**Background**

A rental firm hires out robots to packing lines and moulding shops by the month. Its customers have no robot engineers and no room for fences. It needs a six-axis collaborative robot arm that works beside people and is taught by hand. Units are knocked about, moved often and checked between hires.

**Goals**

- Handle 5 kg, gripper included, at a reach of 931.5 mm from shoulder axis to wrist point. Most work is at 3 kg or less and two thirds of that reach.
- Bring the wrist within 300 mm of the shoulder axis, for boxes close to the base.
- Turn at least 150° each way at the base and 300° each way at the tool.
- Move every axis at 150°/s or faster.
- Repeat a position within ±0.1 mm.
- Hold the load in any pose when power fails.
- Leave nothing along the arm that can snag on a machine door.
- Let a technician inspect all electronics and connectors with hex keys while the arm stays bolted down.

**Constraints**

- 500 arms a year, at a works cost of about €6,000 each without the cabinet.
- At most 32 kg, so that two people can carry it.
- Supply from the firm's existing cabinet: 48 V DC, 720 W, with 24 V for logic, a second 24 V line through its safety relay and a CAN bus, all through an eight-pole M23 connector at the base.
- Pedestals have six M8 threads on a 160 mm circle and two 4 mm pins, opposite each other on the same circle and midway between threads.
- Grippers need four M5 threads on a 60 mm circle, a 46 mm centring recess and a 4 mm pin hole on the same circle, midway between two threads. They plug into an eight-pole M8 socket and draw up to 0.7 A at 24 V.
- Indoor use up to 40 °C, with cardboard and plastic dust; IP50.
- ISO 10218-1, with contact limits to ISO/TS 15066.

## Design

**1. What full reach asks of each joint**

The worst still pose is the arm stretched level. The tool face lies 80.6 mm beyond the wrist point, so the load puts 49 N × 1.012 m = 50 N m on the shoulder. I estimate that the links add 83 N m, which makes 133 N m at J2. In the same way J3 sees about 52 N m.

J4 is worst with the hand turned out sideways. The load is then √(117.6² + 80.6²) = 143 mm off the forearm's axis and gives 7 N m, or about 11 with the wrist's weight. J5 carries 49 N × 0.081 m = 4 N m.

**2. Links that fold past each other**

With both links in one plane, an upper arm of 64 mm and a forearm foot of 89 mm would overlap for nearly 150 mm from the elbow at a 30° fold. I set them side by side, 144.5 mm apart. J3 then runs from −70° to +240°, with +90° straight, and brings the wrist to 244 mm from the shoulder axis even on its shorter side.

The shoulder's offset of 152.5 mm brings the forearm back to within 8 mm of the base axis. The links are 484 and 447.5 mm long, 931.5 mm together.

**3. The fourth drive stays at the elbow**

A wrist with three bending joints is the alternative. It would move about 2.8 kg outward by 0.38 m, which adds 10 N m. J2 would need 143 N m, more than the 140 N m that its gear bears on average. So J4 rolls the forearm from inside the elbow, and only J5 and J6 sit at the wrist.

**4. Three drive sizes for six joints**

An error of 0.1 mm at 1.012 m is 20 arcseconds. Low-backlash planetary gears have a minute or more of play, so I use strain wave gears with crossed roller output bearings. At 100:1 a 3,000 rpm motor turns a joint at 180°/s. Torques are in N m; for size 17 the average is kept to the 31 N m of its catalogue life:

| Joint | Still load | Gear size | Gear average / peak | Motor × 100 × 0.75 | Brake × 100 |
|---|---|---|---|---|---|
| J1 | none about its axis | 25 | 140 / 204 | 165 | 240 |
| J2 | 133 | 25 | 140 / 204 | 165 | 240 |
| J3 | 52 | 20 | 64 / 107 | 68 | 120 |
| J4 | 11 | 17 | 31 / 70 | 34 | 60 |
| J5 | 4 | 17 | 31 / 70 | 34 | 60 |
| J6 | near none | 17 | 31 / 70 | 34 | 60 |

The cost aim decides the sharing: J1 repeats J2's module, and one small module serves three joints. A size 32 gear at J2 would last longer. At about 110 mm across, though, it leaves 5 mm a side in the 120 mm barrel for wall and screws, and a larger barrel costs mass.

J1's output bearing takes the 133 N m as a tilting moment. On a 65 mm circle of 32 rollers, half of them facing each way, each leaning at 45°, that is about 4 × 133 / (16 × 0.065 × sin 45°) = 720 N on the worst roller from tilting alone.

**5. Screws that the turning seam hides**

Each module turns an adapter plate that is fixed to the neighbouring link. Its screws go in from behind, through notches in the motor case's flange, before the housing covers them. A second ring clamps the motor case to a ledge in the housing and is reached from the cap end.

At J2, twelve M5 screws of 4.5 kN each hold 12 × 4.5 × 0.15 × 51 = 413 N m. Eight M3 screws of 2 kN on a 75 mm circle hold 90 N m at the wrist, above its 70 N m peak.

**6. Wires through the middle**

An outside hose would snag, so every shaft is hollow. A cable tube inside it, pressed into the adapter plate, carries the wires in a PTFE liner and also turns the output encoder. Wires are tied in front of and behind each module and twist in between. J6 is the hardest case: 360° over 145 mm is 2,480°/m, so only five fine wires go through it.

Power and signals have separate small plugs, which pass the tubes ready made. No air hose is fitted.

**7. Shells for 500 arms**

Base, elbow, two links and five T-shaped housings are nine different castings. At an assumed €30,000 a die, pressure die casting would add €540 to each arm in the first year. Sand casting in A356 needs only patterns and core boxes, and the cores make the shells hollow, which the mass limit needs.

The upper arm tapers from 80 to 64 mm with a wall of about 5.5 mm. If a power cut puts 290 N m through J2 (an estimate), the tube near its root sees 290,000 / 21,700 = 13 MPa; A356 yields at about 80 MPa even as cast. Casting and stiffness set the wall, not strength.

**8. Stopping beside people**

Each joint has a spring-applied brake and an encoder on both motor and output. Motor current and the difference between the encoders show a collision. Brake coils and gate drivers have a supply of their own, which the cabinet's safety relay opens, so a stop does not depend on software in the arm.

**9. Dust and quick inspection**

Five flat caps and one elbow cap each come off with four M3 screws and uncover a drive board. O-rings seal the flat caps and foam the elbow cap. An oiled felt closes each turning seam; it is 2 mm thick in a 1.75 mm space.

On J1 to J3 an aluminium bridge leads the transistors' heat into the end bell, and so into the housing.

**Making**

- Housings, base, links: sand cast A356, milled, painted. Bores and flanges carry stock for milling.
- Tool mount, motor cases, end bells, encoder hubs: 6061, turned.
- Adapter plates: turned, 42CrMo4 for size 25 and 7075 for the others.
- Rotor shafts: C45, turned, seal track hardened, seats ground.
- Cable tubes: drawn 6061 tube, turned. Guides: turned acetal.
- Bearing plates: laser-cut 5052, seat bored. Cable clamps and holders: laser-cut DC01, bent and zinc plated.
- Drive boards and tool board: printed circuits in FR4.
- Heat bridges: milled 6061. Gap pads and elbow gasket: die cut.
- Caps: moulded PC-ABS, 2.3 mm wall. Cap posts: hexagon 6061, tapped.
- Bought: gear sets housed to order, frameless motors, brakes, bearings, seals, encoders, sockets.

**Assembly and service**

1. Build and test each module on the bench.
2. Solder the first length of wiring to the socket, fit socket and earth screw to the base, screw module 1 to it and lower the J1 housing over it. Repeat with module 2 on the side port.
3. Bolt on the upper arm and the J3 housing.
4. Screw module 3 to the elbow and slide both into the J3 housing. Joint 4 follows in the same way with the forearm, which then takes the J5 housing. Joints 5 and 6 come last.
5. Thread and tie each length of wiring as its joint goes on.
6. Fit posts, seals and caps. Test earth and brakes, then calibrate.

For a joint repair, the arm beyond the joint is propped first, or it would fall. Then the cap comes off, the wiring is unplugged and untied, the ledge screws come out and the joint separates at its seam. It needs calibrating afterwards.

**Check against the brief**

The model that follows lacks the lid and the hatch asked for below; J2's load sum, the safety-rated limits, the gears' shock count and the cost hold up its release.

- 5 kg at 931.5 mm: not shown yet. With the load's centre at the tool face J2 needs 133 of 140 N m, but 83 of them are an estimate. The links' moment must be summed from the pieces' masses, and the links lightened if it passes 90 N m. The spare 7 N m is used up if that centre lies 140 mm further out.
- Wrist close in: met, 244 mm.
- Turning: met, ±180° at the base and ±360° at the tool. Wire life at J6 is to be tested.
- Speed: met by calculation; the gearing allows 180°/s. Lifting 5 kg at full reach at 150°/s takes 133 × 2.62 / 0.75 = 464 W at the motor's shaft. The 48 V wiring carries 14 A, or 672 W, which leaves enough for the motor's losses. At 180°/s the same lift takes 557 W and leaves little. All axes cannot work at full rating together.
- ±0.1 mm: to be tested.
- Teaching by hand, and knocks: not shown. The motors must carry the arm's weight and the gears' friction while a hand leads it; that hand's force and the arm's bearing of knocks need tests. The arm carries no enabling switch, so a hand-held one must be wired to the cabinet.
- Holding: met by calculation for a still arm, 240 against 133 N m at J2. After a power cut in motion it depends on the gears' bearing the shock, as told below.
- Snagging: met. The wires are all inside from base socket to tool socket, and the link tubes' screw heads end level with the port rims. In recesses of 10 mm at J2, 9 at J3 and 7 at J5 they would stand 3 to 4 mm out, so these are 14, 12 and 10 mm deep.
- Inspection: met for the six drive boards; missed for the tool board, since joint 6 must slide out first, and for the earth screw inside the base. The tool mount needs a lid in its centring recess, with the board facing it, and the base a hatch between two mounting bolts, with the earth screw moved to face it; room and seals have to be worked out.
- Mass: met by estimate, about 28 of the 32 kg allowed.
- Pedestal, gripper and connectors: met, with six 9 mm holes and two 4 mm pin holes on 160 mm, four M5 threads and a 4 mm pin hole on 60 mm round a 46 mm recess, and 0.8 A for the gripper.
- IP50, 40 °C, ISO 10218-1 and contact limits: to be tested. At 150°/s and full reach the contact limits are missed: at 1.012 × 2.62 = 2.65 m/s the load alone meets a 40 kg chest of 25 N/mm with 2.65 × √(5 × 40 / 45 × 25,000) = 883 N, and ISO/TS 15066 allows 280 N. The cabinet must hold the speed near people to a safety-rated limit, which costs cycle time.
- Cost: not costed. Gear sets, motors and castings must be priced for 500 arms a year against the €6,000. Shared modules and sand castings serve it.

Gear life, and what stays open:

- J2's gear reaches its catalogue life at a mean of 87 N m. Worked always at full load and reach, it would last (87/133)³ = 28% of that. The usual work, 3 kg at two thirds of the reach, asks for about (83 + 30) × 2/3 = 75 N m.
- A power cut while lowering at full reach puts an estimated 290 N m through J2 and 150 through J3. That exceeds their gears' peaks of 204 and 107 N m, though the weakest screw rings, at 345 and 184 N m, hold. J1 has J2's brake, so its shock when a swing is cut short has to be worked out too. A gear that skips teeth, or whose flexible cup cracks after many shocks, lets the arm fall. The maker must therefore confirm that no gear skips at these torques and state how many such shocks each bears, and the controller must count them and stop work in time.
- There are no hard stops. A safety-rated limit in the cabinet must therefore slow the arm, and only then open the relay, before an axis leaves its range or the wrist meets the shoulder; brakes that shut at speed would shock the gears like a power cut. Whether the existing cabinet can do this is still open.
- J1's roller load needs the gear maker's agreement.

design.py (build123d, millimetres) builds the pieces and their assembly, and ends with product, the parts list, where each made piece names the folder of its shop programs. Its other words: bodies: what moves as one, the first standing still; joins: how the copies of a body hold; joints: a tree, each at 0 in the pose drawn; couples: gears, screws, belts and cables; order: each copy with the way it comes from, and how far; show: about six seconds of the product at work; stands: false if it is held, hung or bolted down; mounted: what a wall, door or bench holds; carries: the load of its use; yearly: how many are made in a year; spec: the ratings, loads, sizes and flows of such a product; drives: what moves each axis; tools: tool points with their payload; harnesses: wires and cables with their ends, holds and runs, cut to length; tolerances: datums, sizes and fits that matter, by piece. Part 1 of 3:

FILE: design.py
"""Six-axis collaborative arm: 5 kg payload, 931.5 mm reach.

Each joint has a frame of its own: z = 0 on the face of the neighbouring piece, +z toward the cap, +x toward the side port.
Housings and the pieces of the drive modules are drawn in that frame.
"""
import math
from dataclasses import dataclass
from functools import cache

from build123d import *


# ---------------------------------------------------------------- axes and pose
SHOULDER_HEIGHT, UPPER_ARM, FOREARM, TOOL_REACH = 146, 484, 447.5, 80.6
SHOULDER_OFFSET, ELBOW_OFFSET, WRIST_OFFSET = 152.5, 144.5, 117.6
LEAN_BACK, LEAN_FORWARD = 41, 42  # upper arm and forearm, from the vertical

# ---------------------------------------------------------------- fits and standards
SEAM, EDGE = 0.5, 0.5  # running seam, lead-in chamfer
EDGE_BREAK = 0.4  # on the cut edges of base and elbow that a hand meets
FIT, PILOT_FIT, BEARING_FIT = 0.04, 0.1, 0.02  # clearance of hubs, large pilots and bonded bearing rings
# What centres a wave generator in its circular spline: the play of the rotor's outer bearing rings and of the spline's pilot, and the end bell's interference,
#   of which the shrunk-in stator takes back about half. The generator is pressed on, so these fits leave it 0.017 off centre at most.
CENTRING_FIT, BELL_PRESS = 0.01, 0.08
TUBE_PRESS, GUIDE_PRESS, BEARING_PRESS, SEAL_PRESS = 0.04, 0.1, 0.01, 0.4  # interference, on the diameter
SHRINK_FIT = 0.1  # of the stators; about half of it is left when the case is 60 K warmer
PITCH = {2.5: 0.45, 3: 0.5, 4: 0.7, 5: 0.8, 6: 1, 8: 1}  # M8 is the fine thread of the tool socket
CLEAR = {2.5: 2.9, 3: 3.4, 4: 4.5, 5: 5.5, 6: 6.6}
HEAD = {2.5: 4.5, 3: 5.5, 4: 7, 5: 8.5, 6: 10}
KEY = {2.5: 2, 3: 2.5, 4: 3, 5: 4, 6: 5}
RING, HALF_STEP = 8, 22.5  # screws in a link tube's flange and in a reducer's output, and the angle of the first
DOWEL, DOWEL_LENGTH, DOWEL_TIGHT, DOWEL_LOOSE = 3, 10, 2.98, 3.1
TUBE_DOWEL, DOWEL_SNUG = 3, 3.02  # how far a dowel stands into a link tube's flange, and its hole there
MARK, MARK_LENGTH = 2, 4  # half-round zero marks on the two sides of a seam

# ---------------------------------------------------------------- drive modules
RATIO, SPEED = 100, 180
PILOT, HUB, BOSS = 3, 7, 2.5  # heights of the adapter's two pilots and of the motor case's
GEAR_CORD, GLAND_WIDTH, GLAND_DEPTH = 1.5, 2, 1.15  # an O-ring at each face of a reducer keeps its grease in: 23 % squeeze, 77 % fill
TRACK_UNDER = 0.06  # the lip seal's track is h11, so that the front bearing passes it without touching
FRONT_WALL, CASE_WALL, BELL, BELL_SPIGOT = 12, 6, 8, 2
BEARING_WIDTH, SEAL_WIDTH, END_TURN, SLOTS, POLES = 7, 4, 4.5, 18, 16
GENERATOR_HUB, DOG, DISC_HUB, V_RING, SHIM = 6, 2, 8, 4.5, 1
FELT, FELT_WIDTH, FELT_GROOVE, FELT_Z, RIM_GAP = 2, 2.5, 1.5, 3.5, 0.25  # the housing squeezes the seam's felt by an eighth
CODE_RING, CODE_DISC, READ_GAP, HEAD_HEIGHT = 5, 1, 0.5, 1.5
THIN_BEARING, BEARING_PLATE, PLATE_LIP, HUB_SHOULDER, CABLE_TUBE_WALL, TUBE_FLAT = 4, 4, 0.8, 0.4, 1.5, 0.2
RING_SCREW, HUB_SCREW, SET_SCREW_LENGTH = 3, 2.5, 5  # set screws of the two encoders; the smaller bears on the cable tube's thin wall
LINER, GUIDE_GAP = 0.4, 0.5  # wall of the cable tube's liner; tube and liner end this far from each guide
HIGH_SPACER, HEX, STUD, ARM_WIDTH = 9, 5, 6, 7
PCB, SHEET, TAB_WIDTH, TAB_HEIGHT, TAB_OFFSET, TIE_HEIGHT, TAB_SLEEVE = 1.6, 1.5, 8, 9, 3.3, 5.5, 0.5
TAB_NECK, TIE_NOTCH = 5, 3.6  # a 2.5 mm cable tie lies in two notches, under the head of the tab
CLAMP_HOLES, CLAMP_LENGTH, HOLDER_FORK, GUIDE_LENGTH = (19, 26), 30, 11, 4
LEAD_NOTCH, BELL_SCREW_ANGLE, POST_ANGLE, SET_SCREW_ANGLE = 11, 25, 45, 135
BRAKE_SCREW_ANGLE, BRAKE_LEAD_ANGLE, SENSOR_ANGLE = 30, 255, 285
GAP_PAD, PAD_SQUEEZE, TRANSISTOR, BRIDGE_ROUND = 2, 0.5, 1.1, 5.5  # the transistors squeeze the pad by a quarter
PAD_GAP = TRANSISTOR + GAP_PAD - PAD_SQUEEZE  # from the bare board to the heat bridge


@dataclass(frozen=True)
class Module:
    """One size of joint drive: strain wave reducer, frameless motor, brake, encoders and board."""
    size: int
    barrel: float  # outside of its housing
    body: float  # outside of reducer, motor case and board
    circle: float  # screw circle of adapter plate and housing ledge
    screw: tuple
    ring: int  # places on that circle
    dowel_angle: float  # of the dowel between motor case and ledge
    pilot: float
    plate: float
    gear: float
    flange: float
    out_circle: float
    out_screw: tuple
    out_bore: float
    out_width: float
    race: float
    roller: float
    rollers: int
    cup: float
    spline: float
    gear_circle: float
    gear_screw: tuple
    gear_screws: int
    motor: float
    motor_bore: float
    journal: float
    tube: float
    brake: float
    brake_height: float
    code_ring: float
    tube_bearing: tuple  # bore and outside of a 6703 or 6705
    # The most that the gear bears as its average torque; the motor gives more at an efficiency of 75 %.
    # The gear's catalogue life holds at a mean of 87, 52 and 31 N m for sizes 25, 20 and 17.
    rated: float
    peak: float

    seat = property(lambda s: s.barrel - 8)
    half_step = property(lambda s: 180 / s.ring)
    spline_pilot = property(lambda s: s.cup + 4)
    case_seal = property(lambda s: s.cup + 7)
    hub_seal = property(lambda s: s.out_bore - 3)
    tube_seat = property(lambda s: s.tube - 1)
    stator = property(lambda s: s.body - 2 * CASE_WALL)
    bearing = property(lambda s: s.journal + 12)
    seal = property(lambda s: s.journal + 8)
    drive = property(lambda s: s.journal - 1)
    flats = property(lambda s: s.journal - 2.4)
    mouth = property(lambda s: s.seat + 2)
    rim = property(lambda s: s.mouth - 2 * RIM_GAP)
    groove = property(lambda s: s.rim - 2 * FELT_GROOVE)
    spacer = property(lambda s: s.brake_height + 8)
    spacer_circle = property(lambda s: s.body - 8)
    board_flat = property(lambda s: s.body / 2 - 5)
    z_case = property(lambda s: s.plate + s.gear)
    z_ledge = property(lambda s: s.z_case + s.flange)
    z_posts = property(lambda s: s.z_ledge + s.plate)
    z_motor = property(lambda s: s.z_case + FRONT_WALL + 1.5)
    z_bell = property(lambda s: s.z_motor + s.motor + 3.5)
    z_brake = property(lambda s: s.z_bell + BELL)
    z_brake_end = property(lambda s: s.z_brake + s.brake_height)
    z_board = property(lambda s: s.z_brake + s.spacer)
    z_ring = property(lambda s: s.z_board - HEAD_HEIGHT - READ_GAP - CODE_RING)
    z_disc = property(lambda s: s.z_board + PCB + HEAD_HEIGHT + READ_GAP)
    z_holder = property(lambda s: s.z_board + PCB + HIGH_SPACER + BEARING_PLATE)
    z_cup = property(lambda s: s.z_case - BOSS - 1)
    z_generator = property(lambda s: s.z_case - s.spline - GENERATOR_HUB)
    z_v_ring = property(lambda s: s.z_generator - V_RING)
    z_track = property(lambda s: s.z_case + SEAL_WIDTH)
    z_cable = property(lambda s: s.z_case + CLAMP_LENGTH - 1)


LARGE = Module(size=25, barrel=120, body=92, circle=102, screw=(5, 16), ring=12, dowel_angle=0, pilot=90, plate=8, gear=46, flange=9,
               out_circle=46, out_screw=(6, 16), out_bore=27, out_width=18, race=65, roller=6, rollers=32, cup=62, spline=13,
               gear_circle=82, gear_screw=(4, 45), gear_screws=12,
               motor=38, motor_bore=48, journal=25, tube=19, brake=71, brake_height=19, code_ring=36, tube_bearing=(25, 32), rated=140, peak=204)
MIDDLE = Module(size=20, barrel=100, body=76, circle=84, screw=(4, 16), ring=12, dowel_angle=0, pilot=74, plate=8, gear=40, flange=8,
                out_circle=37, out_screw=(5, 16), out_bore=22, out_width=15, race=53, roller=4, rollers=36, cup=50, spline=11,
                gear_circle=68, gear_screw=(3, 40), gear_screws=12,
                motor=30, motor_bore=38, journal=20, tube=14, brake=56, brake_height=14, code_ring=30, tube_bearing=(17, 23), rated=64, peak=107)
SMALL = Module(size=17, barrel=90, body=68, circle=75, screw=(3, 12), ring=8, dowel_angle=193, pilot=66, plate=6, gear=37, flange=7,
               out_circle=31, out_screw=(4, 12), out_bore=22, out_width=14, race=45, roller=4, rollers=30, cup=43, spline=10,
               gear_circle=60, gear_screw=(3, 35), gear_screws=8,
               motor=22, motor_bore=34, journal=20, tube=14, brake=48, brake_height=14, code_ring=30, tube_bearing=(17, 23), rated=31, peak=70)
BRIDGED = {LARGE: 26, MIDDLE: 15}  # the sizes whose power stage has a heat bridge, and the width of its slot
LOW_DRIVER, DRIVER_NOTCH = (-10.25, 16.5), 6  # one gate driver of size 20 hangs under its board, in a notch of the pad


# ---------------------------------------------------------------- housings, links and caps
@dataclass(frozen=True)
class TubeEnd:
    """The flange of a link tube, sunk in the side port of a housing; the recess takes its screw heads too."""
    tube: float
    flange: float
    thick: float
    circle: float
    screw: tuple
    recess: float

    dowel = property(lambda e: (-e.circle / 2, 0))


@dataclass(frozen=True)
class Housing:
    """A T housing: a barrel round a module, and a side port."""
    module: Module
    length: float
    port_z: float
    port: float
    port_face: float
    blend: float = 0
    end: TubeEnd = None

    floor = property(lambda h: h.port_face - h.end.recess)
    post = property(lambda h: h.length + CAP_DEPTH - CAP_BOSS - h.module.z_posts)


WALL, TUBE_WALL, FORE_WALL, PORT_FLANGE, CLAMP_PAD, CABLE_NOTCH = 4.5, 5, 4, 14, 6, 14
PILOT_SEAT, PILOT_STEP = 6, 2  # depth of an adapter plate's seat, and the cast step under it
CAP_DEPTH, CAP_WALL, CAP_ROUND, CAP_DRAFT, CAP_BOSS, CAP_RECESS = 52, 2.3, 3, 1, 5, 6.6
SPIGOT, CORD, SEAL_GAP = 4, 2, 1.6  # each flat cap squeezes its seal by a fifth

J2 = Housing(LARGE, length=124, port_z=62, port=108, port_face=88, blend=4, end=TubeEnd(80, 103, 8, 92, (6, 20), 14))
J1 = Housing(LARGE, length=135, port_z=71, port=119, port_face=SHOULDER_OFFSET - J2.port_z, blend=2)
J3 = Housing(MIDDLE, length=117, port_z=62, port=92, port_face=74, blend=3, end=TubeEnd(64, 87, 7, 77, (5, 16), 12))
J5 = Housing(SMALL, length=104, port_z=62, port=80, port_face=74, blend=3, end=TubeEnd(52, 75, 6, 66, (4, 16), 10))
J6 = Housing(SMALL, length=100, port_z=47, port=89, port_face=WRIST_OFFSET - J5.port_z, blend=2)

ELBOW_Z, ELBOW_FACE, ELBOW_TAPER, ELBOW_BLEND = 127, ELBOW_OFFSET - J3.port_z, 72, 10  # J3 crosses J4 this far behind the J4 seam
ELBOW_LUGS, LUG_WIDTH, LUG_DEPTH = [(x, y) for x in (41, -41) for y in (32.5, -32.5)], 9.6, 6
CAP_FOOT, GASKET, GASKET_HOLE = 6, 2.5, 6.4  # the elbow cap stands on four feet and squeezes its foam by a third
UPPER_TUBE = UPPER_ARM - J2.floor - J3.floor
FORE_TUBE = FOREARM - ELBOW_Z - J5.floor
FOOT, FOOT_HEIGHT, FOOT_ROUND, FORE_ROOT = 89, 19, 6, 68
FORE_SEAT = 9  # the forearm's pilot seat takes the heads of the cable clamp's screws too

BASE, BASE_RIM, BASE_HEIGHT, FLARE_TOP, FLARE, BASE_ROOM = 180, 12, SHOULDER_HEIGHT - J1.port_z, 64, 60, 124
BASE_CIRCLE, BASE_HOLE, BASE_RECESS, BASE_SEAT, PIN = 160, 9, 16, 14, 4  # six M8 on a 160 circle, and two 4 mm pins
BASE_BOLTS = 6, 30  # their number, and the angle of the first
STUB, STUB_Z, STUB_FACE, STUB_BORE, SOCKET_CIRCLE, SOCKET_POLES = 40, 32, 93, 23, 32, 12  # flanged M23 socket
EARTH_AT, EARTH_Z, EARTH_LUG, WASHER = (0, 54), 12, 0.8, 0.5

TOOL_RING, TOOL_DEPTH, TOOL_FACE, TOOL_STEP, TOOL_ROUND = 88, TOOL_REACH - J6.port_z, 72, 3.6, 3
TOOL_CIRCLE, TOOL_PILOT, TOOL_PILOT_DEPTH = 60, 46, 3
TOOL_SHELF, TOOL_WELL, TOOL_FLOOR, TOOL_BOARD, TOOL_BOARD_HOLES = 19, 48, 27, 63, 54
TOOL_SOCKET_Z, TOOL_SOCKET, TOOL_SOCKET_SINK = 14, 10, 3  # M8 panel socket
TOOL_SPARE_THREAD = 0.8  # under the tips of the adapter plate's screws, one of which stands over the socket
MARKS = {"base": (-LARGE.barrel / 2, 0), J1: (0, LARGE.barrel / 2), J6: (0, -SMALL.barrel / 2), "tool": (0, -TOOL_RING / 2)}


# ---------------------------------------------------------------- frames of the six joints
def frame(origin, x, z):
    return Location(Plane(origin=origin, x_dir=x, z_dir=z))


RIGHT, UP = Vector(1, 0, 0), Vector(0, 0, 1)
ALONG_UPPER, ALONG_FORE = UP.rotate(Axis.X, -LEAN_BACK), UP.rotate(Axis.X, LEAN_FORWARD)
SHOULDER = Vector(-SHOULDER_OFFSET, 0, SHOULDER_HEIGHT)
KNEE = SHOULDER + ALONG_UPPER * UPPER_ARM
ELBOW = KNEE + RIGHT * ELBOW_OFFSET
WRIST = ELBOW + ALONG_FORE * FOREARM
HAND = WRIST - RIGHT * WRIST_OFFSET

AT_BASE = Rot(0, 0, 90)
AT_1 = frame(UP * BASE_HEIGHT, -RIGHT, UP)
AT_2 = frame(SHOULDER + RIGHT * J2.port_z, ALONG_UPPER, -RIGHT)
AT_3 = frame(KNEE + RIGHT * J3.port_z, -ALONG_UPPER, -RIGHT)
AT_4 = frame(ELBOW + ALONG_FORE * ELBOW_Z, -RIGHT, -ALONG_FORE)
AT_5 = frame(WRIST - RIGHT * J5.port_z, -ALONG_FORE, RIGHT)
AT_6 = frame(HAND - UP * J6.port_z, RIGHT, UP)
AT_UPPER = frame(SHOULDER + ALONG_UPPER * J2.floor, RIGHT, ALONG_UPPER)
SLANT = Plane(origin=(0, 0, ELBOW_Z), x_dir=(1, 0, 1), z_dir=(-1, 0, 1))  # between elbow housing and elbow cap
JOINT_PORT = {J1: Plane(AT_1.inverse() * AT_2), J6: Plane(AT_6.inverse() * AT_5)}
BASE_TOP, ELBOW_PORT = Plane(AT_BASE.inverse() * AT_1), Plane(AT_4.inverse() * AT_3)


# ---------------------------------------------------------------- shared features
def polar(radius, angle):
    return radius * math.cos(math.radians(angle)), radius * math.sin(math.radians(angle))


def circle_of(diameter, count=RING, start=0.0):
    return [polar(diameter / 2, start + 360 * k / count) for k in range(count)]


def above(z):
    return Plane.XY.offset(z)


def below(z):
    """A face that looks along -z; its y runs against the piece's."""
    return Plane(origin=(0, 0, z), x_dir=(1, 0, 0), z_dir=(0, 0, -1))


def beside(x, z):
    """A face that looks along +x; its own x points to the joint's seam."""
    return Plane(origin=(x, 0, z), x_dir=(0, 0, -1), z_dir=(1, 0, 0))


def corners(profile):
    """The points of a profile of (r, z) or (r, z, chamfer)."""
    points = []
    for k, (r, z, *edge) in enumerate(profile):
        for other in (profile[k - 1], profile[(k + 1) % len(profile)]) if edge else ():
            share = edge[0] / math.dist((r, z), other[:2])
            points.append((r + (other[0] - r) * share, z + (other[1] - z) * share))
        points += [] if edge else [(r, z)]
    return points


def turn(profile, rounds=None, mode=Mode.ADD):
    """Revolves a profile about z; rounds gives radii at some of its corners."""
    with BuildSketch() as half:
        with BuildLine():
            Polyline(*corners(profile), close=True)
        make_face()
        for point, radius in (rounds or {}).items():
            fillet(half.vertices().sort_by_distance(point)[0], radius)
    revolve(Plane.XZ * half.sketch, Axis.Z, mode=mode)


def rod(diameter, start, end, plane=Plane.XY, mode=Mode.ADD):
    add(Solid.make_cylinder(diameter / 2, end - start, plane.offset(start)), mode=mode)


def sleeve(bore, outside, start, end, mode=Mode.ADD):
    turn([(bore / 2, start), (outside / 2, start), (outside / 2, end), (bore / 2, end)], mode=mode)


@dataclass
class Holes:
    """A pattern of like holes in a face. d is the thread's or the finished diameter, depth its full length."""
    name: str
    face: Plane
    points: list
    d: float
    depth: float
    kind: str = "drill"
    through: bool = False
    counterbore: tuple = None
    countersink: float = None

    places = property(lambda h: [Location(h.face) * Pos(*p) for p in h.points])
    drill = property(lambda h: h.d - {"drill": 0, "ream": 0.2, "tap": PITCH.get(h.d)}[h.kind])
    drilled = property(lambda h: h.depth + (0 if h.through else 3 * PITCH[h.d] if h.kind == "tap" else 1))

    def threads(self):
        return [thread(False, self.d, at.position, (at * Pos(0, 0, -self.depth)).position) for at in self.places if self.kind == "tap"]


def thread(male, d, start, end):
    return {"male": male, "d": d, "pitch": PITCH[d], "from": list(start), "to": list(end)}


def drill(*patterns):
    for h in patterns:
        mouth = [(h.d / 2, 0)]
        if h.counterbore:
            mouth = [(h.counterbore[0] / 2, 0), (h.counterbore[0] / 2, -h.counterbore[1]), (h.d / 2, -h.counterbore[1])]
        if h.countersink:
            mouth = [(h.countersink / 2, 0), (h.d / 2, (h.d - h.countersink) / 2)]
        point = [(0, -h.depth)] if h.through else [(h.drill / 2, -h.depth), (h.drill / 2, -h.drilled), (0, -h.drilled - 0.3 * h.drill)]
        tool = Solid.revolve(Face(Wire.make_polygon([(r, 0, z) for r, z in [(0, 0), *mouth, (h.d / 2, -h.depth), *point]])), 360, Axis.Z)
        with Locations(*h.places):
            add(tool, mode=Mode.SUBTRACT)


def lead_in(face, bore):
    add(Solid.make_cone(bore / 2 - 1, bore / 2 + EDGE, EDGE + 1, face.offset(-EDGE - 1)), mode=Mode.SUBTRACT)


def pilot_seat(face, bore, depth=PILOT_SEAT):
    rod(bore, -depth, 0, face, Mode.SUBTRACT)
    lead_in(face, bore)


def zero_mark(at, start):
    rod(MARK, start, start + MARK_LENGTH, Plane(origin=at), Mode.SUBTRACT)


def two_flats(across, start, end):
    with BuildSketch(above(start)) as sides:
        with GridLocations(across + 4, 0, 2, 1):
            Rectangle(4, across)
    extrude(sides.sketch, end - start, mode=Mode.SUBTRACT)


def drive_bore(s, start, end, play=FIT):
    """The bore with two flats by which a hub sits on the rotor shaft."""
    with BuildSketch(above(start)) as bore:
        Circle((s.drive + play) / 2)
        Rectangle(s.flats + FIT, s.journal, mode=Mode.INTERSECT)
    extrude(bore.sketch, end - start, mode=Mode.SUBTRACT)


def adapter_points(s):
    return circle_of(s.circle, s.ring, POST_ANGLE)


def adapter_dowel(s, side=1):
    return polar(s.circle / 2, side * (POST_ANGLE - s.half_step))


def ledge_points(s):
    """They lie between the adapter plate's screws. In a ring of twelve the dowel takes the place under the cable."""
    angles = [(POST_ANGLE + (2 * k + 1) * s.half_step) % 360 for k in range(s.ring)]
    return [polar(s.circle / 2, angle) for angle in angles if angle != s.dowel_angle]


def output_holes(s, face, spare_thread=1.5):
    """What an adapter plate needs in the neighbouring piece."""
    m, length = s.screw
    return [Holes("adapter screws", face, adapter_points(s), m, length - s.plate + spare_thread, "tap"),
            Holes("adapter dowel", face, [adapter_dowel(s)], DOWEL_TIGHT, DOWEL_LENGTH / 2, "ream")]


def ledge_holes(s, posts=True):
    face = above(s.z_posts)
    return [Holes("module screws", face, ledge_points(s), CLEAR[s.screw[0]], s.plate, through=True),
            Holes("module dowel", face, circle_of(s.circle, 1, s.dowel_angle), DOWEL_LOOSE, s.plate, "ream", True),
            Holes("cap posts", face, circle_of(s.circle, 4, POST_ANGLE), 3, s.plate, "tap", True)][:2 + posts]


def module_seat(s):
    """A housing's bore from its seam to the back of its ledge: track of the felt, clearance, lead-in, seat and ledge."""
    mouth, seat, ledge = s.mouth / 2, s.seat / 2, s.body / 2 + 0.5
    return [(mouth, SEAM, 2 * EDGE), (mouth, s.plate + 1), (seat + EDGE, s.plate + 1), (seat + EDGE, s.z_case - EDGE), (seat, s.z_case), (seat, s.z_ledge),
            (ledge, s.z_ledge, 0.3), (ledge, s.z_posts), (seat, s.z_posts)]


# ---------------------------------------------------------------- base
def base_holes():
    bolts = Holes("mounting bolts", above(FLARE_TOP), circle_of(BASE_CIRCLE, *BASE_BOLTS), BASE_HOLE, FLARE_TOP, through=True)
    return {"top": [*output_holes(LARGE, BASE_TOP), bolts],
            "foot": [Holes("locating pins", below(0), circle_of(BASE_CIRCLE, 2), PIN, 6, "ream"),
                     Holes("earth screw", below(EARTH_Z), [(EARTH_AT[0], -EARTH_AT[1])], 4, 9, "tap")],
            "stub": [Holes("socket screws", beside(STUB_FACE, STUB_Z), circle_of(SOCKET_CIRCLE, 4, 45), 3, 7, "tap")]}


@cache
def base_skin(stock=0):
    with BuildPart() as skin:
        with BuildSketch(Plane.XZ):
            with BuildLine():
                neck, toe = (LARGE.barrel / 2, FLARE_TOP), (BASE / 2 - 3, BASE_SEAT)
                Polyline(neck, (neck[0], BASE_HEIGHT + stock), (0, BASE_HEIGHT + stock), (0, -stock), (BASE / 2, -stock), (BASE / 2, BASE_RIM - 2))
                RadiusArc((BASE / 2, BASE_RIM - 2), toe, -4.5)
                RadiusArc(toe, neck, FLARE)
            make_face()
        revolve(axis=Axis.Z)
        rod(STUB, 0, STUB_FACE + stock, beside(0, STUB_Z))
    return skin.part


@cache
def base_room(stock=0):
    neck, bore = LARGE.barrel / 2 - 9, LARGE.pilot / 2 - PILOT_STEP
    with BuildPart() as room:
        turn([(0, 0), (BASE_ROOM / 2, 0), (BASE_ROOM / 2, 20), (neck, 48), (neck, BASE_HEIGHT - PORT_FLANGE - 4),
              (bore, BASE_HEIGHT - PORT_FLANGE), (bore, BASE_HEIGHT), (0, BASE_HEIGHT)])
        with BuildSketch(above(EARTH_Z - stock)):
            SlotCenterPoint((EARTH_AT[0], EARTH_AT[1] + 6), EARTH_AT, 12)
        extrude(amount=15 + stock, mode=Mode.SUBTRACT)
        rod(STUB_BORE, 0, STUB_FACE, beside(0, STUB_Z))
    return room.part


@cache
def recessed_base():
    with BuildPart() as base:
        add(base_skin())
        add(base_room(), mode=Mode.SUBTRACT)
        with BuildSketch(above(BASE_SEAT)):
            with PolarLocations(BASE / 2, *BASE_BOLTS):
                SlotCenterToCenter(BASE - BASE_CIRCLE, BASE_RECESS)
        extrude(amount=FLARE_TOP, mode=Mode.SUBTRACT)
    return base.part


def recess_rim(edges, bolt):
    """Where the wall of this bolt's recess meets the flare."""
    return [edge for edge in edges.filter_by(GeomType.BSPLINE) if math.dist(tuple(edge @ 0.5)[:2], bolt) < BASE_RECESS]


@cache
def make_base():
    with BuildPart() as base:
        add(recessed_base())
        chamfer([edge for bolt in circle_of(BASE_CIRCLE, *BASE_BOLTS) for edge in recess_rim(base.edges(), bolt)], EDGE_BREAK)
        foot, *_, top = base.faces().filter_by(Plane.XY).sort_by(Axis.Z)
        stub = base.faces().sort_by(Axis.X)[-1]
        chamfer([*foot.edges(), *top.outer_wire().edges(), *stub.outer_wire().edges()], EDGE_BREAK)
        pilot_seat(BASE_TOP, LARGE.pilot)
        drill(*sum(base_holes().values(), []))
        zero_mark(MARKS["base"], BASE_HEIGHT - MARK_LENGTH)
    return base.part


# ---------------------------------------------------------------- T housings
def housing_holes(h):
    s = h.module
    if not h.end:
        return {"rear": ledge_holes(s), "port": output_holes(s, JOINT_PORT[h])}
    m, length = h.end.screw
    holes = {"rear": ledge_holes(s),
             "port": [Holes("tube screws", beside(h.floor, h.port_z), circle_of(h.end.circle, start=HALF_STEP), m, length - h.end.thick + 1.5, "tap"),
                      Holes("tube dowel", beside(h.floor, h.port_z), [h.end.dowel], DOWEL_TIGHT, DOWEL_LENGTH - TUBE_DOWEL, "ream"),
                      clamp_holes(beside(s.barrel / 2 + CLAMP_PAD, s.z_cable))]}
    if h == J3:
        holes["rim"] = [Holes("locating screw", below(h.port_z - h.port / 2), [(h.floor + h.end.thick / 2, 0)], CLEAR[3], 3, through=True, countersink=6.8)]
    return holes


def clamp_holes(face):
    return Holes("cable clamp", face, [(x, 0) for x in CLAMP_HOLES], 3, 5.5, "tap")


@cache
def housing_skin(h, stock=0):
    with BuildPart() as skin:
        rod(h.module.barrel, -20, h.length + 20, Plane.XY.rotated((0, 0, 180)))
        rod(h.port, 0, h.port_face + stock, beside(0, h.port_z))
        fillet(skin.edges().filter_by(GeomType.BSPLINE), h.blend)
        rod(4 * h.module.barrel, SEAM - stock, h.length + SPIGOT + stock, mode=Mode.INTERSECT)
    return skin.part


@cache
def port_room(h, stock=0):
    """The hollow of the side port. Seat and ledge cross it as a bridge, which carries the pad of a cable clamp."""
    s, axis = h.module, beside(0, h.port_z)
    with BuildPart() as room:
        rod(h.end.circle - 2 * h.end.screw[0] - 1 if h.end else s.pilot - 2 * PILOT_STEP, 0, h.port_face, axis)
        if h == J1:
            rod(h.port - 2 * WALL - 4, 0, h.port_face - PORT_FLANGE - 1, axis)
        sleeve(s.body - 8, s.barrel, s.z_case - 2, s.z_posts, Mode.SUBTRACT)
        sleeve(s.body - 8, s.seat, s.z_ledge, s.z_posts + stock, Mode.SUBTRACT)
        if h == J6:  # this port is so short that the cable passes through the bridge
            with Locations((s.seat / 2, 0, s.z_ledge)):
                Box(26, CABLE_NOTCH, 24, mode=Mode.ADD)
        if h.end:
            with Locations((s.seat / 2, 0, s.z_case - 2)):
                Box(4 + CLAMP_PAD + stock, TAB_WIDTH + 4, s.z_posts - s.z_case + 2, align=(Align.MIN, Align.CENTER, Align.MIN), mode=Mode.SUBTRACT)
    return room.part


@cache
def make_housing(h):
    s = h.module
    spigot, top = s.barrel / 2 - 2.5, h.length + SPIGOT
    with BuildPart() as housing:
        add(housing_skin(h))
        turn([(0, 0), (s.barrel, 0), (s.barrel, SEAM), *module_seat(s), (s.seat / 2, top), (spigot, top, EDGE), (spigot, h.length),
              (s.barrel, h.length), (s.barrel, top + 1), (0, top + 1)], mode=Mode.SUBTRACT)
        add(port_room(h), mode=Mode.SUBTRACT)
        pilot_seat(beside(h.port_face, h.port_z), *((h.end.flange, h.end.recess) if h.end else (s.pilot,)))
        drill(*sum(housing_holes(h).values(), []))
        if h in MARKS:
            zero_mark(MARKS[h], SEAM)
    return housing.part


# ---------------------------------------------------------------- elbow
def elbow_holes():
    return {"front": ledge_holes(SMALL, posts=False), "port": output_holes(MIDDLE, ELBOW_PORT),
            "slant": [Holes("cap screws", SLANT.offset(-SEAL_GAP / 2), ELBOW_LUGS, 3, LUG_DEPTH, "tap", True)],
            "rim": [Holes("mastering plug", below(ELBOW_Z - MIDDLE.barrel / 2), [(ELBOW_FACE - 7, 0)], 3, 9, "tap", countersink=6.8)]}


@cache
def elbow_skin(stock=0):
    big, small = MIDDLE.barrel / 2, SMALL.barrel / 2
    with BuildPart() as skin:
        with BuildSketch(Plane.XZ.rotated((0, 0, 180))):
            with BuildLine():
                Polyline((small, SEAM - stock), (0, SEAM - stock), (0, ELBOW_Z + big), (big, ELBOW_Z + big), (big, ELBOW_TAPER))
                TangentArc((big, ELBOW_TAPER), (small, SEAM - stock), tangent=(0, -1))
            make_face()
        revolve(axis=Axis.Z)
        mitre = Plane(origin=SLANT.origin, z_dir=SLANT.x_dir)
        split(bisect_by=mitre, keep=Keep.BOTTOM)
        add(Solid.make_cylinder(big, big + ELBOW_FACE + stock, Plane(origin=(-big, 0, ELBOW_Z), x_dir=UP, z_dir=RIGHT)).split(mitre, Keep.TOP))
        split(bisect_by=SLANT.offset(-SEAL_GAP / 2), keep=Keep.BOTTOM)
        fillet(skin.edges().sort_by_distance((big, 0, ELBOW_Z - big))[0], ELBOW_BLEND)
    return skin.part


@cache
def elbow_room():
    inside, seat = MIDDLE.barrel / 2 - WALL, SMALL.seat / 2
    with BuildPart() as room:
        turn([(0, SMALL.z_posts + 4), (seat, SMALL.z_posts + 4), (inside, ELBOW_TAPER), (inside, ELBOW_Z + inside), (0, ELBOW_Z + inside)])
        mitre = Plane(origin=SLANT.origin, z_dir=SLANT.x_dir)
        split(bisect_by=mitre, keep=Keep.BOTTOM)
        add(Solid.make_cylinder(inside, inside + ELBOW_FACE - PORT_FLANGE, Plane(origin=(-inside, 0, ELBOW_Z), x_dir=UP, z_dir=RIGHT)).split(mitre, Keep.TOP))
        split(bisect_by=SLANT.offset(-SEAL_GAP / 2), keep=Keep.BOTTOM)
        rod(MIDDLE.pilot - 2 * PILOT_STEP, ELBOW_FACE - PORT_FLANGE, ELBOW_FACE, beside(0, ELBOW_Z))
        extrude(SLANT * lugs(LUG_WIDTH), -LUG_DEPTH - SEAL_GAP / 2, mode=Mode.SUBTRACT)
    return room.part


def lugs(width):
    with BuildSketch() as both:
        for x, y in ELBOW_LUGS:
            SlotCenterPoint((x + math.copysign(3, x), y + math.copysign(4.5, y)), (x, y), width)
    return both.sketch


@cache
def make_elbow_housing():
    seat = SMALL.seat / 2
    with BuildPart() as housing:
        add(elbow_skin())
        chamfer(housing.faces().filter_by(GeomType.PLANE).edges(), EDGE_BREAK)
        turn([(0, 0), (SMALL.barrel, 0), (SMALL.barrel, SEAM), *module_seat(SMALL), (seat, SMALL.z_posts + 4), (0, SMALL.z_posts + 4)], mode=Mode.SUBTRACT)
        add(elbow_room(), mode=Mode.SUBTRACT)
        pilot_seat(ELBOW_PORT, MIDDLE.pilot)
        drill(*sum(elbow_holes().values(), []))
    return housing.part


def dome(radius):
    """The outer corner of the elbow: a quarter ball between two barrels, standing on the slant."""
    with BuildPart() as corner:
        with BuildSketch(Plane.YZ.rotated((0, -45, 0))) as half:
            Circle(radius)
            split(bisect_by=Plane.ZX, keep=Keep.TOP)
        revolve(axis=Axis.Y, revolution_arc=90)
        leg = extrude(half.sketch, -radius - 2)
        mirror(leg, Plane.YZ)
        split(bisect_by=above(SEAL_GAP / 2), keep=Keep.TOP)
    return corner.part


@cache
def elbow_cap_room():
    with BuildPart() as room:
        add(dome(MIDDLE.barrel / 2 - CAP_WALL))
        extrude(lugs(CAP_RECESS + 3.4), MIDDLE.barrel / 2, taper=-CAP_DRAFT, mode=Mode.SUBTRACT)
    return room.part


@cache
def make_elbow_cap():
    seat = SEAL_GAP / 2 + CAP_WALL
    with BuildPart() as cap:
        add(dome(MIDDLE.barrel / 2))
        add(elbow_cap_room(), mode=Mode.SUBTRACT)
        with BuildSketch(above(seat)):
            with Locations(*ELBOW_LUGS):
                Circle(CAP_RECESS / 2)
        extrude(amount=MIDDLE.barrel / 2, taper=-CAP_DRAFT, mode=Mode.SUBTRACT)
        with Locations(*ELBOW_LUGS):
            Cylinder(CAP_FOOT / 2, SEAL_GAP)
        drill(Holes("cap screws", above(seat), ELBOW_LUGS, CLEAR[3], CAP_WALL + SEAL_GAP, through=True))
    return cap.part


def gasket_outline():
    outside, inside = MIDDLE.barrel / 2 - 0.6, MIDDLE.barrel / 2 - WALL - 0.5
    with BuildSketch() as outline:
        Ellipse(inside * math.sqrt(2), inside)
        add(lugs(LUG_WIDTH), mode=Mode.SUBTRACT)
        window = outline.sketch
        Ellipse(outside * math.sqrt(2), outside, mode=Mode.REPLACE)
        add(window, mode=Mode.SUBTRACT)
        with Locations(*ELBOW_LUGS):
            Circle(GASKET_HOLE / 2, mode=Mode.SUBTRACT)
    return outline.sketch


@cache
def make_elbow_gasket():
    with BuildPart() as gasket:
        extrude(gasket_outline(), GASKET / 2, both=True)
    return gasket.part


# ---------------------------------------------------------------- link tubes
def flange_holes(end, face):
    return [Holes("flange screws", face, circle_of(end.circle, start=HALF_STEP), CLEAR[end.screw[0]], end.thick, through=True),
            Holes("flange dowel", face, [end.dowel], DOWEL_SNUG, TUBE_DOWEL + 0.3, "ream")]


def upper_arm_holes():
    return {"shoulder": flange_holes(J2.end, below(0)), "elbow": flange_holes(J3.end, above(UPPER_TUBE)),
            "rim": [Holes("locating screw", beside(J3.end.flange / 2, UPPER_TUBE - J3.end.thick / 2), [(0, 0)], 3, 6.5, "tap")]}


def upper_arm_profile(stock=0):
    low, high, top = J2.end, J3.end, UPPER_TUBE
    wide, narrow = (low.flange - PILOT_FIT) / 2 + stock, (high.flange - PILOT_FIT) / 2 + stock
    return [(low.tube / 2 - TUBE_WALL - 2, 0), (wide, 0, EDGE), (wide, low.thick + 0.7 * stock), (low.tube / 2, low.thick + stock),
            (high.tube / 2, top - high.thick - stock), (narrow, top - high.thick - 0.7 * stock), (narrow, top, EDGE), (high.tube / 2 - TUBE_WALL - 2, top),
            (high.tube / 2 - TUBE_WALL - 2, top - high.thick), (high.tube / 2 - TUBE_WALL, top - 30), (low.tube / 2 - TUBE_WALL - 1, 30),
            (low.tube / 2 - TUBE_WALL - 2, low.thick)]


@cache
def make_upper_arm():
    with BuildPart() as tube:
        turn(upper_arm_profile())
        drill(*sum(upper_arm_holes().values(), []))
    return tube.part


def forearm_holes():
    return {"elbow": output_holes(SMALL, Plane.XY), "wrist": flange_holes(J5.end, below(-FORE_TUBE))}


def forearm_profile(stock=0):
    end, tip, pilot = J5.end, -FORE_TUBE, SMALL.pilot / 2 - stock
    flange = (end.flange - PILOT_FIT) / 2 + stock
    return [(pilot, 0, EDGE), (FOOT / 2, 0), (FOOT / 2, -FOOT_HEIGHT), (FORE_ROOT / 2, -FOOT_HEIGHT - 3), (end.tube / 2, tip + end.thick + stock),
            (flange, tip + end.thick + 0.7 * stock), (flange, tip, EDGE), (end.tube / 2 - FORE_WALL - 1, tip), (end.tube / 2 - FORE_WALL - 1, tip + end.thick),
            (FORE_ROOT / 2 - FORE_WALL, -FOOT_HEIGHT), (FORE_ROOT / 2 - FORE_WALL, stock - FORE_SEAT), (pilot, stock - FORE_SEAT)]


FOREARM_ROUNDS = {(FOOT / 2, -FOOT_HEIGHT): FOOT_ROUND, (FORE_ROOT / 2, -FOOT_HEIGHT - 3): FOOT_ROUND}


@cache
def make_forearm():
    with BuildPart() as tube:
        turn(forearm_profile(), FOREARM_ROUNDS)
        drill(*sum(forearm_holes().values(), []))
    return tube.part


# ---------------------------------------------------------------- tool mount
def tool_mount_profile():
    ring, face, pilot = TOOL_RING / 2, -TOOL_DEPTH, SMALL.pilot / 2
    return [(0, face + TOOL_PILOT_DEPTH), (TOOL_PILOT / 2, face + TOOL_PILOT_DEPTH), (TOOL_PILOT / 2, face, EDGE), (TOOL_FACE / 2, face, EDGE),
            (TOOL_FACE / 2, face + TOOL_STEP), (ring, face + TOOL_STEP), (ring, 0, EDGE), (pilot, 0, EDGE), (pilot, -TOOL_SHELF),
            (TOOL_WELL / 2, -TOOL_SHELF), (TOOL_WELL / 2, -TOOL_FLOOR), (0, -TOOL_FLOOR)]


TOOL_PORT = Plane(origin=(0, -TOOL_RING / 2, -TOOL_SOCKET_Z), x_dir=(1, 0, 0), z_dir=(0, -1, 0))


def tool_mount_holes():
    return {"rear": [*output_holes(SMALL, Plane.XY, TOOL_SPARE_THREAD), Holes("tool board", above(-TOOL_SHELF), circle_of(TOOL_BOARD_HOLES, 2, 0), 3, 6, "tap")],
            "face": [Holes("tool screws", below(-TOOL_DEPTH), circle_of(TOOL_CIRCLE, 4, 45), 5, 9, "tap"),
                     Holes("tool pin", below(-TOOL_DEPTH), circle_of(TOOL_CIRCLE, 1, 90), PIN, 6, "ream")],
            "side": [Holes("tool socket", TOOL_PORT, [(0, 0)], 8, 12, "tap", True, (TOOL_SOCKET + 1, TOOL_SOCKET_SINK))]}


@cache
def make_tool_mount():
    with BuildPart() as mount:
        turn(tool_mount_profile(), {(TOOL_RING / 2, TOOL_STEP - TOOL_DEPTH): TOOL_ROUND})
        drill(*sum(tool_mount_holes().values(), []))
        zero_mark(MARKS["tool"], -MARK_LENGTH)
    return mount.part


@cache
def make_tool_board():
    with BuildPart() as board:
        with BuildSketch():
            Circle(TOOL_BOARD / 2)
            with Locations(*circle_of(TOOL_BOARD_HOLES, 2)):
                Circle(1.6, mode=Mode.SUBTRACT)
        extrude(amount=PCB)
    return board.part


# ---------------------------------------------------------------- caps and posts
CAP_HEIGHT, CAP_LEAN = CAP_DEPTH - SEAL_GAP, math.tan(math.radians(CAP_DRAFT))


@cache
def cap_room(s):
    mouth, top = s.barrel / 2 - CAP_WALL, CAP_HEIGHT - CAP_WALL
    with BuildPart() as room:
        turn([(0, 0), (mouth, 0), (mouth - top * CAP_LEAN, top), (0, top)], {(mouth, top): 1})
        with BuildSketch(above(CAP_HEIGHT - CAP_BOSS)):
            with PolarLocations(s.circle / 2 + 5, 4, POST_ANGLE):
                SlotCenterToCenter(10, CAP_RECESS + 3.4)
        extrude(amount=CAP_BOSS, taper=-3, mode=Mode.SUBTRACT)
    return room.part


@cache
def make_cap(s):
    rim, seat = s.barrel / 2, CAP_HEIGHT - CAP_BOSS + CAP_WALL
    with BuildPart() as cap:
        turn([(0, 0), (rim, 0), (rim - CAP_HEIGHT * CAP_LEAN, CAP_HEIGHT), (0, CAP_HEIGHT)], {(rim, CAP_HEIGHT): CAP_ROUND})
        add(cap_room(s), mode=Mode.SUBTRACT)
        with BuildSketch(above(seat)):
            with PolarLocations(s.circle / 2, 4, POST_ANGLE):
                Circle(CAP_RECESS / 2)
        extrude(amount=CAP_BOSS, taper=-3, mode=Mode.SUBTRACT)
        drill(Holes("cap screws", above(seat), circle_of(s.circle, 4, POST_ANGLE), CLEAR[3], CAP_WALL, through=True))
    return cap.part


def post_holes(length):
    return [Holes("cap screw", above(length), [(0, 0)], 3, STUD + 1, "tap"), Holes("stud", below(0), [(0, 0)], 3, STUD + 1, "tap")]


@cache
def make_post(length):  # alike at both ends; it stands on a steel stud
    with BuildPart() as post:
        with BuildSketch():
            RegularPolygon(HEX / 2, 6, major_radius=False)
        extrude(amount=length)
        drill(*post_holes(length))
    return post.part


# ---------------------------------------------------------------- made pieces of a module
def adapter_profile(s):
    rim, pilot, hub, guide, bore = s.rim / 2, (s.pilot - PILOT_FIT) / 2, (s.out_bore - FIT) / 2, (s.tube + FIT) / 2, s.tube_seat / 2
    return [(bore, GUIDE_LENGTH - PILOT), (guide, GUIDE_LENGTH - PILOT), (guide, -PILOT, 0.3), (pilot, -PILOT, EDGE), (pilot, 0), (rim, 0, 0.3),
            (rim, s.plate, 0.3), (hub, s.plate), (hub, s.plate + HUB, EDGE), (bore, s.plate + HUB, 0.3)]


def adapter_holes(s):
    m = s.out_screw[0]
    return [Holes("output screws", below(-PILOT), circle_of(s.out_circle, start=HALF_STEP), CLEAR[m], PILOT + s.plate, through=True, counterbore=(HEAD[m] + 0.5, m + 0.5)),
            Holes("rim screws", below(0), adapter_points(s), CLEAR[s.screw[0]], s.plate, through=True),
            Holes("dowel", below(0), [adapter_dowel(s, -1)], DOWEL_LOOSE, s.plate, "ream", True),
            Holes("cable clamp", below(-PILOT), [(x, 0) for x in CLAMP_HOLES], 3, PILOT + s.plate, "tap", True)]


@cache
def make_adapter_plate(s):
    with BuildPart() as plate:
        turn(adapter_profile(s))
        sleeve(s.groove, s.mouth, FELT_Z - FELT_WIDTH / 2, FELT_Z + FELT_WIDTH / 2, Mode.SUBTRACT)
        sleeve(s.out_bore - 2 * GLAND_DEPTH, s.out_bore, s.plate + (HUB - GLAND_WIDTH) / 2, s.plate + (HUB + GLAND_WIDTH) / 2, Mode.SUBTRACT)
        drill(*adapter_holes(s))
    return plate.part


def case_profile(s):
    z, flange, boss, stator = s.z_case, (s.seat - PILOT_FIT) / 2, (s.spline_pilot - CENTRING_FIT) / 2, (s.stator - SHRINK_FIT) / 2
    seat = (s.bearing + CENTRING_FIT) / 2
    return [(s.seal / 2, z - BOSS, EDGE), (boss, z - BOSS, 0.3), (boss, z), (flange, z, EDGE), (flange, s.z_ledge, EDGE), (s.body / 2, s.z_ledge),
            (s.body / 2, s.z_bell, EDGE), (stator, s.z_bell, EDGE), (stator, s.z_motor + END_TURN), (stator - 1.5, s.z_motor + END_TURN),
            (stator - 1.5, z + FRONT_WALL), (seat, z + FRONT_WALL, EDGE), (seat, z + FRONT_WALL - BEARING_WIDTH), (s.seal / 2, z + FRONT_WALL - BEARING_WIDTH)]


def bell_points(s):
    return [polar((s.body - CASE_WALL) / 2, middle + side * BELL_SCREW_ANGLE) for middle in (0, 180) for side in (-1, 1)]


def case_holes(s):
    m = s.gear_screw[0]
    return {"front": [Holes("reducer screws", below(s.z_case), circle_of(s.gear_circle, s.gear_screws, 180 / s.gear_screws), m, 2 * m + 1.5, "tap"),
                      Holes("ledge screws", below(s.z_case), ledge_points(s), s.screw[0], s.flange, "tap", True),
                      Holes("dowel", below(s.z_case), circle_of(s.circle, 1, -s.dowel_angle), DOWEL_TIGHT, s.flange, "ream", True)],
            "rear": [Holes("end bell screws", above(s.z_bell), bell_points(s), 3, 9, "tap")]}


def driver_notch(s):
    """Width of the notches through which the adapter plate's screws and their driver pass."""
    return HEAD[s.screw[0]] + 0.8


@cache
def make_motor_case(s):
    with BuildPart() as case:
        turn(case_profile(s))
        sleeve(s.case_seal, s.case_seal + 2 * GLAND_WIDTH, s.z_case, s.z_case + GLAND_DEPTH, Mode.SUBTRACT)
        with BuildSketch(above(s.z_case)):
            with PolarLocations(s.circle / 2 + 5, s.ring, POST_ANGLE):
                SlotCenterToCenter(10, driver_notch(s))
        extrude(amount=s.flange, mode=Mode.SUBTRACT)
        drill(*sum(case_holes(s).values(), []))
    return case.part


def bell_profile(s):
    low, spigot, seat = s.z_bell - BELL_SPIGOT, (s.stator - SHRINK_FIT + BELL_PRESS) / 2, (s.bearing + CENTRING_FIT) / 2
    return [(s.seal / 2, low + BEARING_WIDTH + SHIM), (seat, low + BEARING_WIDTH + SHIM), (seat, low, EDGE), (spigot, low, 0.3), (spigot, s.z_bell),
            (s.body / 2, s.z_bell, 0.3), (s.body / 2, s.z_brake, 0.3), (s.seal / 2, s.z_brake, 0.3)]


def brake_points(s):
    return circle_of(s.brake - 6, 3, BRAKE_SCREW_ANGLE)


def bell_holes(s):
    face = above(s.z_brake)
    holes = [Holes("case screws", face, bell_points(s), CLEAR[3], BELL, through=True),
             Holes("spacers", face, circle_of(s.spacer_circle, 4, POST_ANGLE), 3, BELL, "tap", True),
             Holes("brake screws", face, brake_points(s), 2.5, 7, "tap")]
    return [*holes, Holes("heat bridge", face, bridge_points(s), 3, BELL, "tap", True)] if s in BRIDGED else holes


def lead_radius(s):
    """Where the leads of phases and thermistor leave the winding."""
    return s.stator / 2 - 3


@cache
def make_end_bell(s):
    with BuildPart() as bell:
        turn(bell_profile(s))
        with BuildSketch(above(s.z_brake)):
            for angle in (90, SENSOR_ANGLE):
                SlotCenterPoint(polar(s.body / 2, angle), polar(lead_radius(s) + 1, angle), LEAD_NOTCH)
        extrude(amount=-BELL - BELL_SPIGOT, mode=Mode.SUBTRACT)
        drill(*bell_holes(s))
    return bell.part


def bridge_points(s):
    x, r = BRIDGED[s] / 2 + 4.5, s.spacer_circle / 2
    return [(side * x, math.sqrt(r * r - x * x)) for side in (1, -1)]


def bridge_screw(s):
    return 3, s.brake_height + 6


def bridge_holes(s):
    height = s.spacer - PAD_GAP
    return Holes("bridge screws", above(s.z_board - PAD_GAP), bridge_points(s), CLEAR[3], height, through=True,
                 counterbore=(HEAD[3] + 0.5, height + STUD - bridge_screw(s)[1]))


def bridge_outline(s):
    """It lies under the transistors, between two spacers; the motor leads rise through its slot."""
    with BuildSketch() as outline:
        Circle(s.body / 2)
        with Locations((0, s.code_ring / 2 + 1.5)):
            Rectangle(round(2 * polar(s.spacer_circle / 2, POST_ANGLE)[0]) - ARM_WIDTH, s.body, align=(Align.CENTER, Align.MIN), mode=Mode.INTERSECT)
        with Locations((0, board_sockets(s)["J3"][1] - 3)):
            RectangleRounded(BRIDGED[s], s.body, BRIDGE_ROUND, align=(Align.CENTER, Align.MIN), mode=Mode.SUBTRACT)
    return outline.sketch


@cache
def make_heat_bridge(s):
    """It reaches over the brake, and leads the power stage's heat into end bell, motor case and housing."""
    with BuildPart() as bridge:
        extrude(above(s.z_brake) * bridge_outline(s), s.spacer - PAD_GAP)
        rod(s.brake + 2, s.z_brake, s.z_brake_end + 1, mode=Mode.SUBTRACT)
        drill(bridge_holes(s))
    return bridge.part


def pad_outline(s):
    with BuildSketch() as outline:
        add(bridge_outline(s))
        if s == MIDDLE:
            with Locations(LOW_DRIVER):
                RectangleRounded(DRIVER_NOTCH, DRIVER_NOTCH, 1, mode=Mode.SUBTRACT)
    return outline.sketch


@cache
def make_gap_pad(s):
    with BuildPart() as pad:
        extrude(pad_outline(s), GAP_PAD)
    return pad.part

def shaft_flats(s):
    """The two ends that drive the wave generator, and the brake hub with the encoder ring."""
    return (s.z_generator, s.z_cup), (s.z_brake_end - DISC_HUB, s.z_ring + CODE_RING)


def dog_faces(s, diameter):
    """Two dog-point screws in the wave generator's hub reach into the shaft and take the gear's thrust both ways."""
    return [Plane(Rot(0, 0, angle) * Location(beside(diameter / 2, s.z_generator + GENERATOR_HUB / 2))) for angle in (90, -90)]


def shaft_holes(s):
    return [Holes("dog point", face, [(0, 0)], DOG + 0.1, 2.5, through=True) for face in dog_faces(s, s.drive)]


def ground_seats(s):
    """Diameter, start and end of the generator's seat, the lip seal's hardened track and the two journals."""
    (front, nose), (tail, _) = shaft_flats(s)
    journal = s.journal + BEARING_PRESS
    return [(s.drive + BEARING_PRESS, front, nose), (s.journal - TRACK_UNDER, nose, s.z_track),
            (journal, s.z_track, s.z_case + FRONT_WALL), (journal, s.z_bell - BELL_SPIGOT, tail)]


def shaft_profile(s, stock=0):
    (front, nose), (tail, rear) = shaft_flats(s)
    seat, track, journal, _ = (d / 2 + stock for d, *_ in ground_seats(s))
    bore, drive, rotor, wall, collar = s.tube / 2 + 0.75, s.drive / 2, s.journal / 2 + 1.5, s.z_case + FRONT_WALL, s.z_motor + END_TURN
    return [(bore, front), (seat, front, EDGE + stock), (seat, nose), (track, nose, 0.2), (track, s.z_track), (journal, s.z_track + EDGE), (journal, wall),
            (rotor, wall), (rotor, wall + 1.5), (rotor + 1.5, wall + 3), (rotor + 1.5, collar), (rotor, collar), (rotor, s.z_bell - BELL_SPIGOT, 0.3),
            (journal, s.z_bell - BELL_SPIGOT), (journal, tail, 0.3 + stock), (drive, tail), (drive, rear, EDGE), (bore, rear)]


@cache
def make_rotor_shaft(s):
    with BuildPart() as shaft:
        turn(shaft_profile(s))
        for start, end in shaft_flats(s):
            two_flats(s.flats, start, end)
        drill(*shaft_holes(s))
    return shaft.part


def cable_tube_ends(s):
    return GUIDE_LENGTH - PILOT + GUIDE_GAP, s.z_disc + HUB_LENGTH - GUIDE_LENGTH - GUIDE_GAP


def cable_tube_profile(s):
    bore, seat, (front, rear) = s.tube / 2 - CABLE_TUBE_WALL, (s.tube_seat + TUBE_PRESS) / 2, cable_tube_ends(s)
    return [(bore, front), (seat, front, 0.3), (seat, s.plate + HUB), (s.tube / 2, s.plate + HUB), (s.tube / 2, rear, 0.3), (bore, rear, 0.3)]


def cable_way(tube):
    """The clear bore of guides and liner."""
    return tube - 4


@cache
def make_tube_liner(s):
    """It lies loose between the two guides, so that the wires meet no metal in the joint."""
    with BuildPart() as liner:
        sleeve(cable_way(s.tube), cable_way(s.tube) + 2 * LINER, *cable_tube_ends(s))
    return liner.part


@cache
def make_cable_tube(s):  # from precision drawn tube, h9, so that the encoder hub slides on
    with BuildPart() as tube:
        turn(cable_tube_profile(s))
        sleeve(s.tube_seat, s.tube, s.z_v_ring, s.z_generator, Mode.SUBTRACT)  # the V-ring's seat, whose wall backs the ring
        two_flats(s.tube - 2 * TUBE_FLAT, s.z_disc + CODE_DISC, s.z_holder)
    return tube.part


HUB_LENGTH = HIGH_SPACER + BEARING_PLATE - PLATE_LIP - HEAD_HEIGHT - READ_GAP  # with its bearing it sets the output encoder's gap
HUB_FLANGE = HUB_LENGTH - THIN_BEARING - HUB_SHOULDER


def encoder_hub_profile(s):
    bore, pilot, flange, neck = (s.tube + FIT) / 2, (s.tube + 6 - FIT) / 2, s.code_ring / 2, (s.tube_bearing[0] + BEARING_PRESS) / 2
    return [(bore, 0, 0.3), (pilot, 0, 0.2), (pilot, CODE_DISC), (flange, CODE_DISC), (flange, HUB_FLANGE), (neck + 0.8, HUB_FLANGE),
            (neck + 0.8, HUB_FLANGE + HUB_SHOULDER), (neck, HUB_FLANGE + HUB_SHOULDER), (neck, HUB_LENGTH, 0.3), (bore, HUB_LENGTH)]


def encoder_hub_hole(s):
    return set_screw_hole(s.tube, s.code_ring, (CODE_DISC + HUB_FLANGE) / 2, HUB_SCREW)


@cache
def make_encoder_hub(s):
    """It carries the output's code disc and the end of the cable tube in a bearing; its set screw finds a flat of the tube."""
    with BuildPart() as hub:
        turn(encoder_hub_profile(s))
        drill(encoder_hub_hole(s))
    return hub.part


def plate_holes(s):
    """It stands on three of the four spacers; the key for the hub's set screw comes in over the fourth."""
    points = [polar(s.spacer_circle / 2, SET_SCREW_ANGLE + 90 * k) for k in (1, 2, 3)]
    return Holes("plate screws", below(0), [(x, -y) for x, y in points], CLEAR[3], BEARING_PLATE, through=True)


def bearing_plate_outline(s):
    with BuildSketch() as outline:
        Circle(s.tube_bearing[1] / 2 + 3.5)
        with PolarLocations(s.spacer_circle / 4, 3, SET_SCREW_ANGLE + 90, 270):
            SlotCenterToCenter(s.spacer_circle / 2, ARM_WIDTH)
        Circle(s.tube_bearing[1] / 2 - 1, mode=Mode.SUBTRACT)
    return outline.sketch


@cache
def make_bearing_plate(s):
    with BuildPart() as plate:
        extrude(bearing_plate_outline(s), BEARING_PLATE)
        pilot_seat(below(0), s.tube_bearing[1] + BEARING_FIT, BEARING_PLATE - PLATE_LIP)
        drill(plate_holes(s))
    return plate.part


def guide_profile(tube):
    bore, seat = cable_way(tube) / 2, (tube + FIT + GUIDE_PRESS) / 2
    return [(bore, 0, 1.2), (seat, 0), (seat, GUIDE_LENGTH, 0.3), (bore, GUIDE_LENGTH, 0.1)]


@cache
def make_cable_guide(tube):  # one in the adapter plate, one in the encoder hub; clamp and holder lie over their rims and keep them in
    with BuildPart() as guide:
        turn(guide_profile(tube))
    return guide.part


TAB_ROOT = TAB_OFFSET + 2 * SHEET  # where the bend of a tie tab begins


def tie_tab():
    """The notched tab that stands beside the cable, bent up at a radius of one thickness."""
    with BuildSketch(Plane.XZ) as side:
        with Locations((TAB_ROOT, 2 * SHEET)):
            Circle(2 * SHEET)
            Circle(SHEET, mode=Mode.SUBTRACT)
            Rectangle(2 * SHEET, 2 * SHEET, align=Align.MAX, mode=Mode.INTERSECT)
        with Locations((TAB_OFFSET, 2 * SHEET)):
            Rectangle(SHEET, TAB_HEIGHT - 2 * SHEET, align=Align.MIN)
    extrude(side.sketch, TAB_WIDTH / 2, both=True)
    extrude(beside(TAB_OFFSET, TAB_HEIGHT) * tie_notches(0), SHEET, mode=Mode.SUBTRACT)


def tie_notches(tab_end):
    """The two notches of a tab that lies flat and ends at this x."""
    with BuildSketch() as notches:
        with Locations((tab_end + TAB_HEIGHT - TIE_HEIGHT, 0)):
            with GridLocations(0, TAB_NECK + TAB_WIDTH, 1, 2):
                RectangleRounded(TIE_NOTCH, TAB_WIDTH, TAB_SLEEVE)
    return notches.sketch


def clamp_outline(tab_end=TAB_ROOT):
    with BuildSketch() as outline:
        with Locations((tab_end, 0)):
            Rectangle(CLAMP_LENGTH - tab_end, TAB_WIDTH, align=(Align.MIN, Align.CENTER))
        fillet(outline.vertices().group_by(Axis.X)[-1], 3)
        with Locations(*[(x, 0) for x in CLAMP_HOLES]):
            Circle(CLEAR[3] / 2, mode=Mode.SUBTRACT)
    return outline.sketch


@cache
def make_cable_clamp():
    with BuildPart() as clamp:
        extrude(clamp_outline(), SHEET)
        tie_tab()
    return clamp.part


def holder_points(s):
    return [polar(s.spacer_circle / 2, side * POST_ANGLE) for side in (1, -1)]


def holder_outline(s, tab_end=TAB_ROOT):
    with BuildSketch() as outline:
        for x, y in holder_points(s):
            SlotCenterPoint(((HOLDER_FORK + x) / 2, y / 2), (x, y), ARM_WIDTH)
        with Locations((tab_end, 0)):
            Rectangle(HOLDER_FORK + 2 - tab_end, TAB_WIDTH, align=(Align.MIN, Align.CENTER))
        with Locations(*holder_points(s)):
            Circle(CLEAR[3] / 2, mode=Mode.SUBTRACT)
    return outline.sketch


@cache
def make_cable_holder(s):
    with BuildPart() as holder:
        extrude(holder_outline(s), SHEET)
        tie_tab()
    return holder.part


@cache
def make_drive_board(s):
    with BuildPart() as board:
        with BuildSketch():
            Circle(s.body / 2)
            Rectangle(s.body, 2 * s.board_flat, mode=Mode.INTERSECT)
            Circle(s.tube / 2 + 1, mode=Mode.SUBTRACT)
            with PolarLocations(s.spacer_circle / 2, 4, POST_ANGLE):
                Circle(1.6, mode=Mode.SUBTRACT)
        extrude(amount=PCB)
    return board.part


MAIN_SOCKETS = {LARGE: ("J1", "J2"), MIDDLE: ("J1",), SMALL: ()}  # those that carry the whole arm's current have six poles


def board_sockets(s):
    """Middles of a drive board's sockets: power from the side port and through the shaft, motor, brake, signals both ways, thermistor."""
    bus, edge = s.body / 2 - 9, 5 - s.board_flat
    port, shaft = (6 if ref in MAIN_SOCKETS[s] else 5 for ref in ("J1", "J2"))
    return {"J1": (bus, port), "J2": (-bus, shaft), "J3": (0, s.board_flat - (9 if s == LARGE else 8)), "J4": (-6, edge),
            "J5": (bus, -6.5), "J6": (-bus, -6.5), "J7": (6, edge)}


# ---------------------------------------------------------------- bought units of a module
def z_rollers(s):
    return s.plate + s.out_width - s.roller - 1
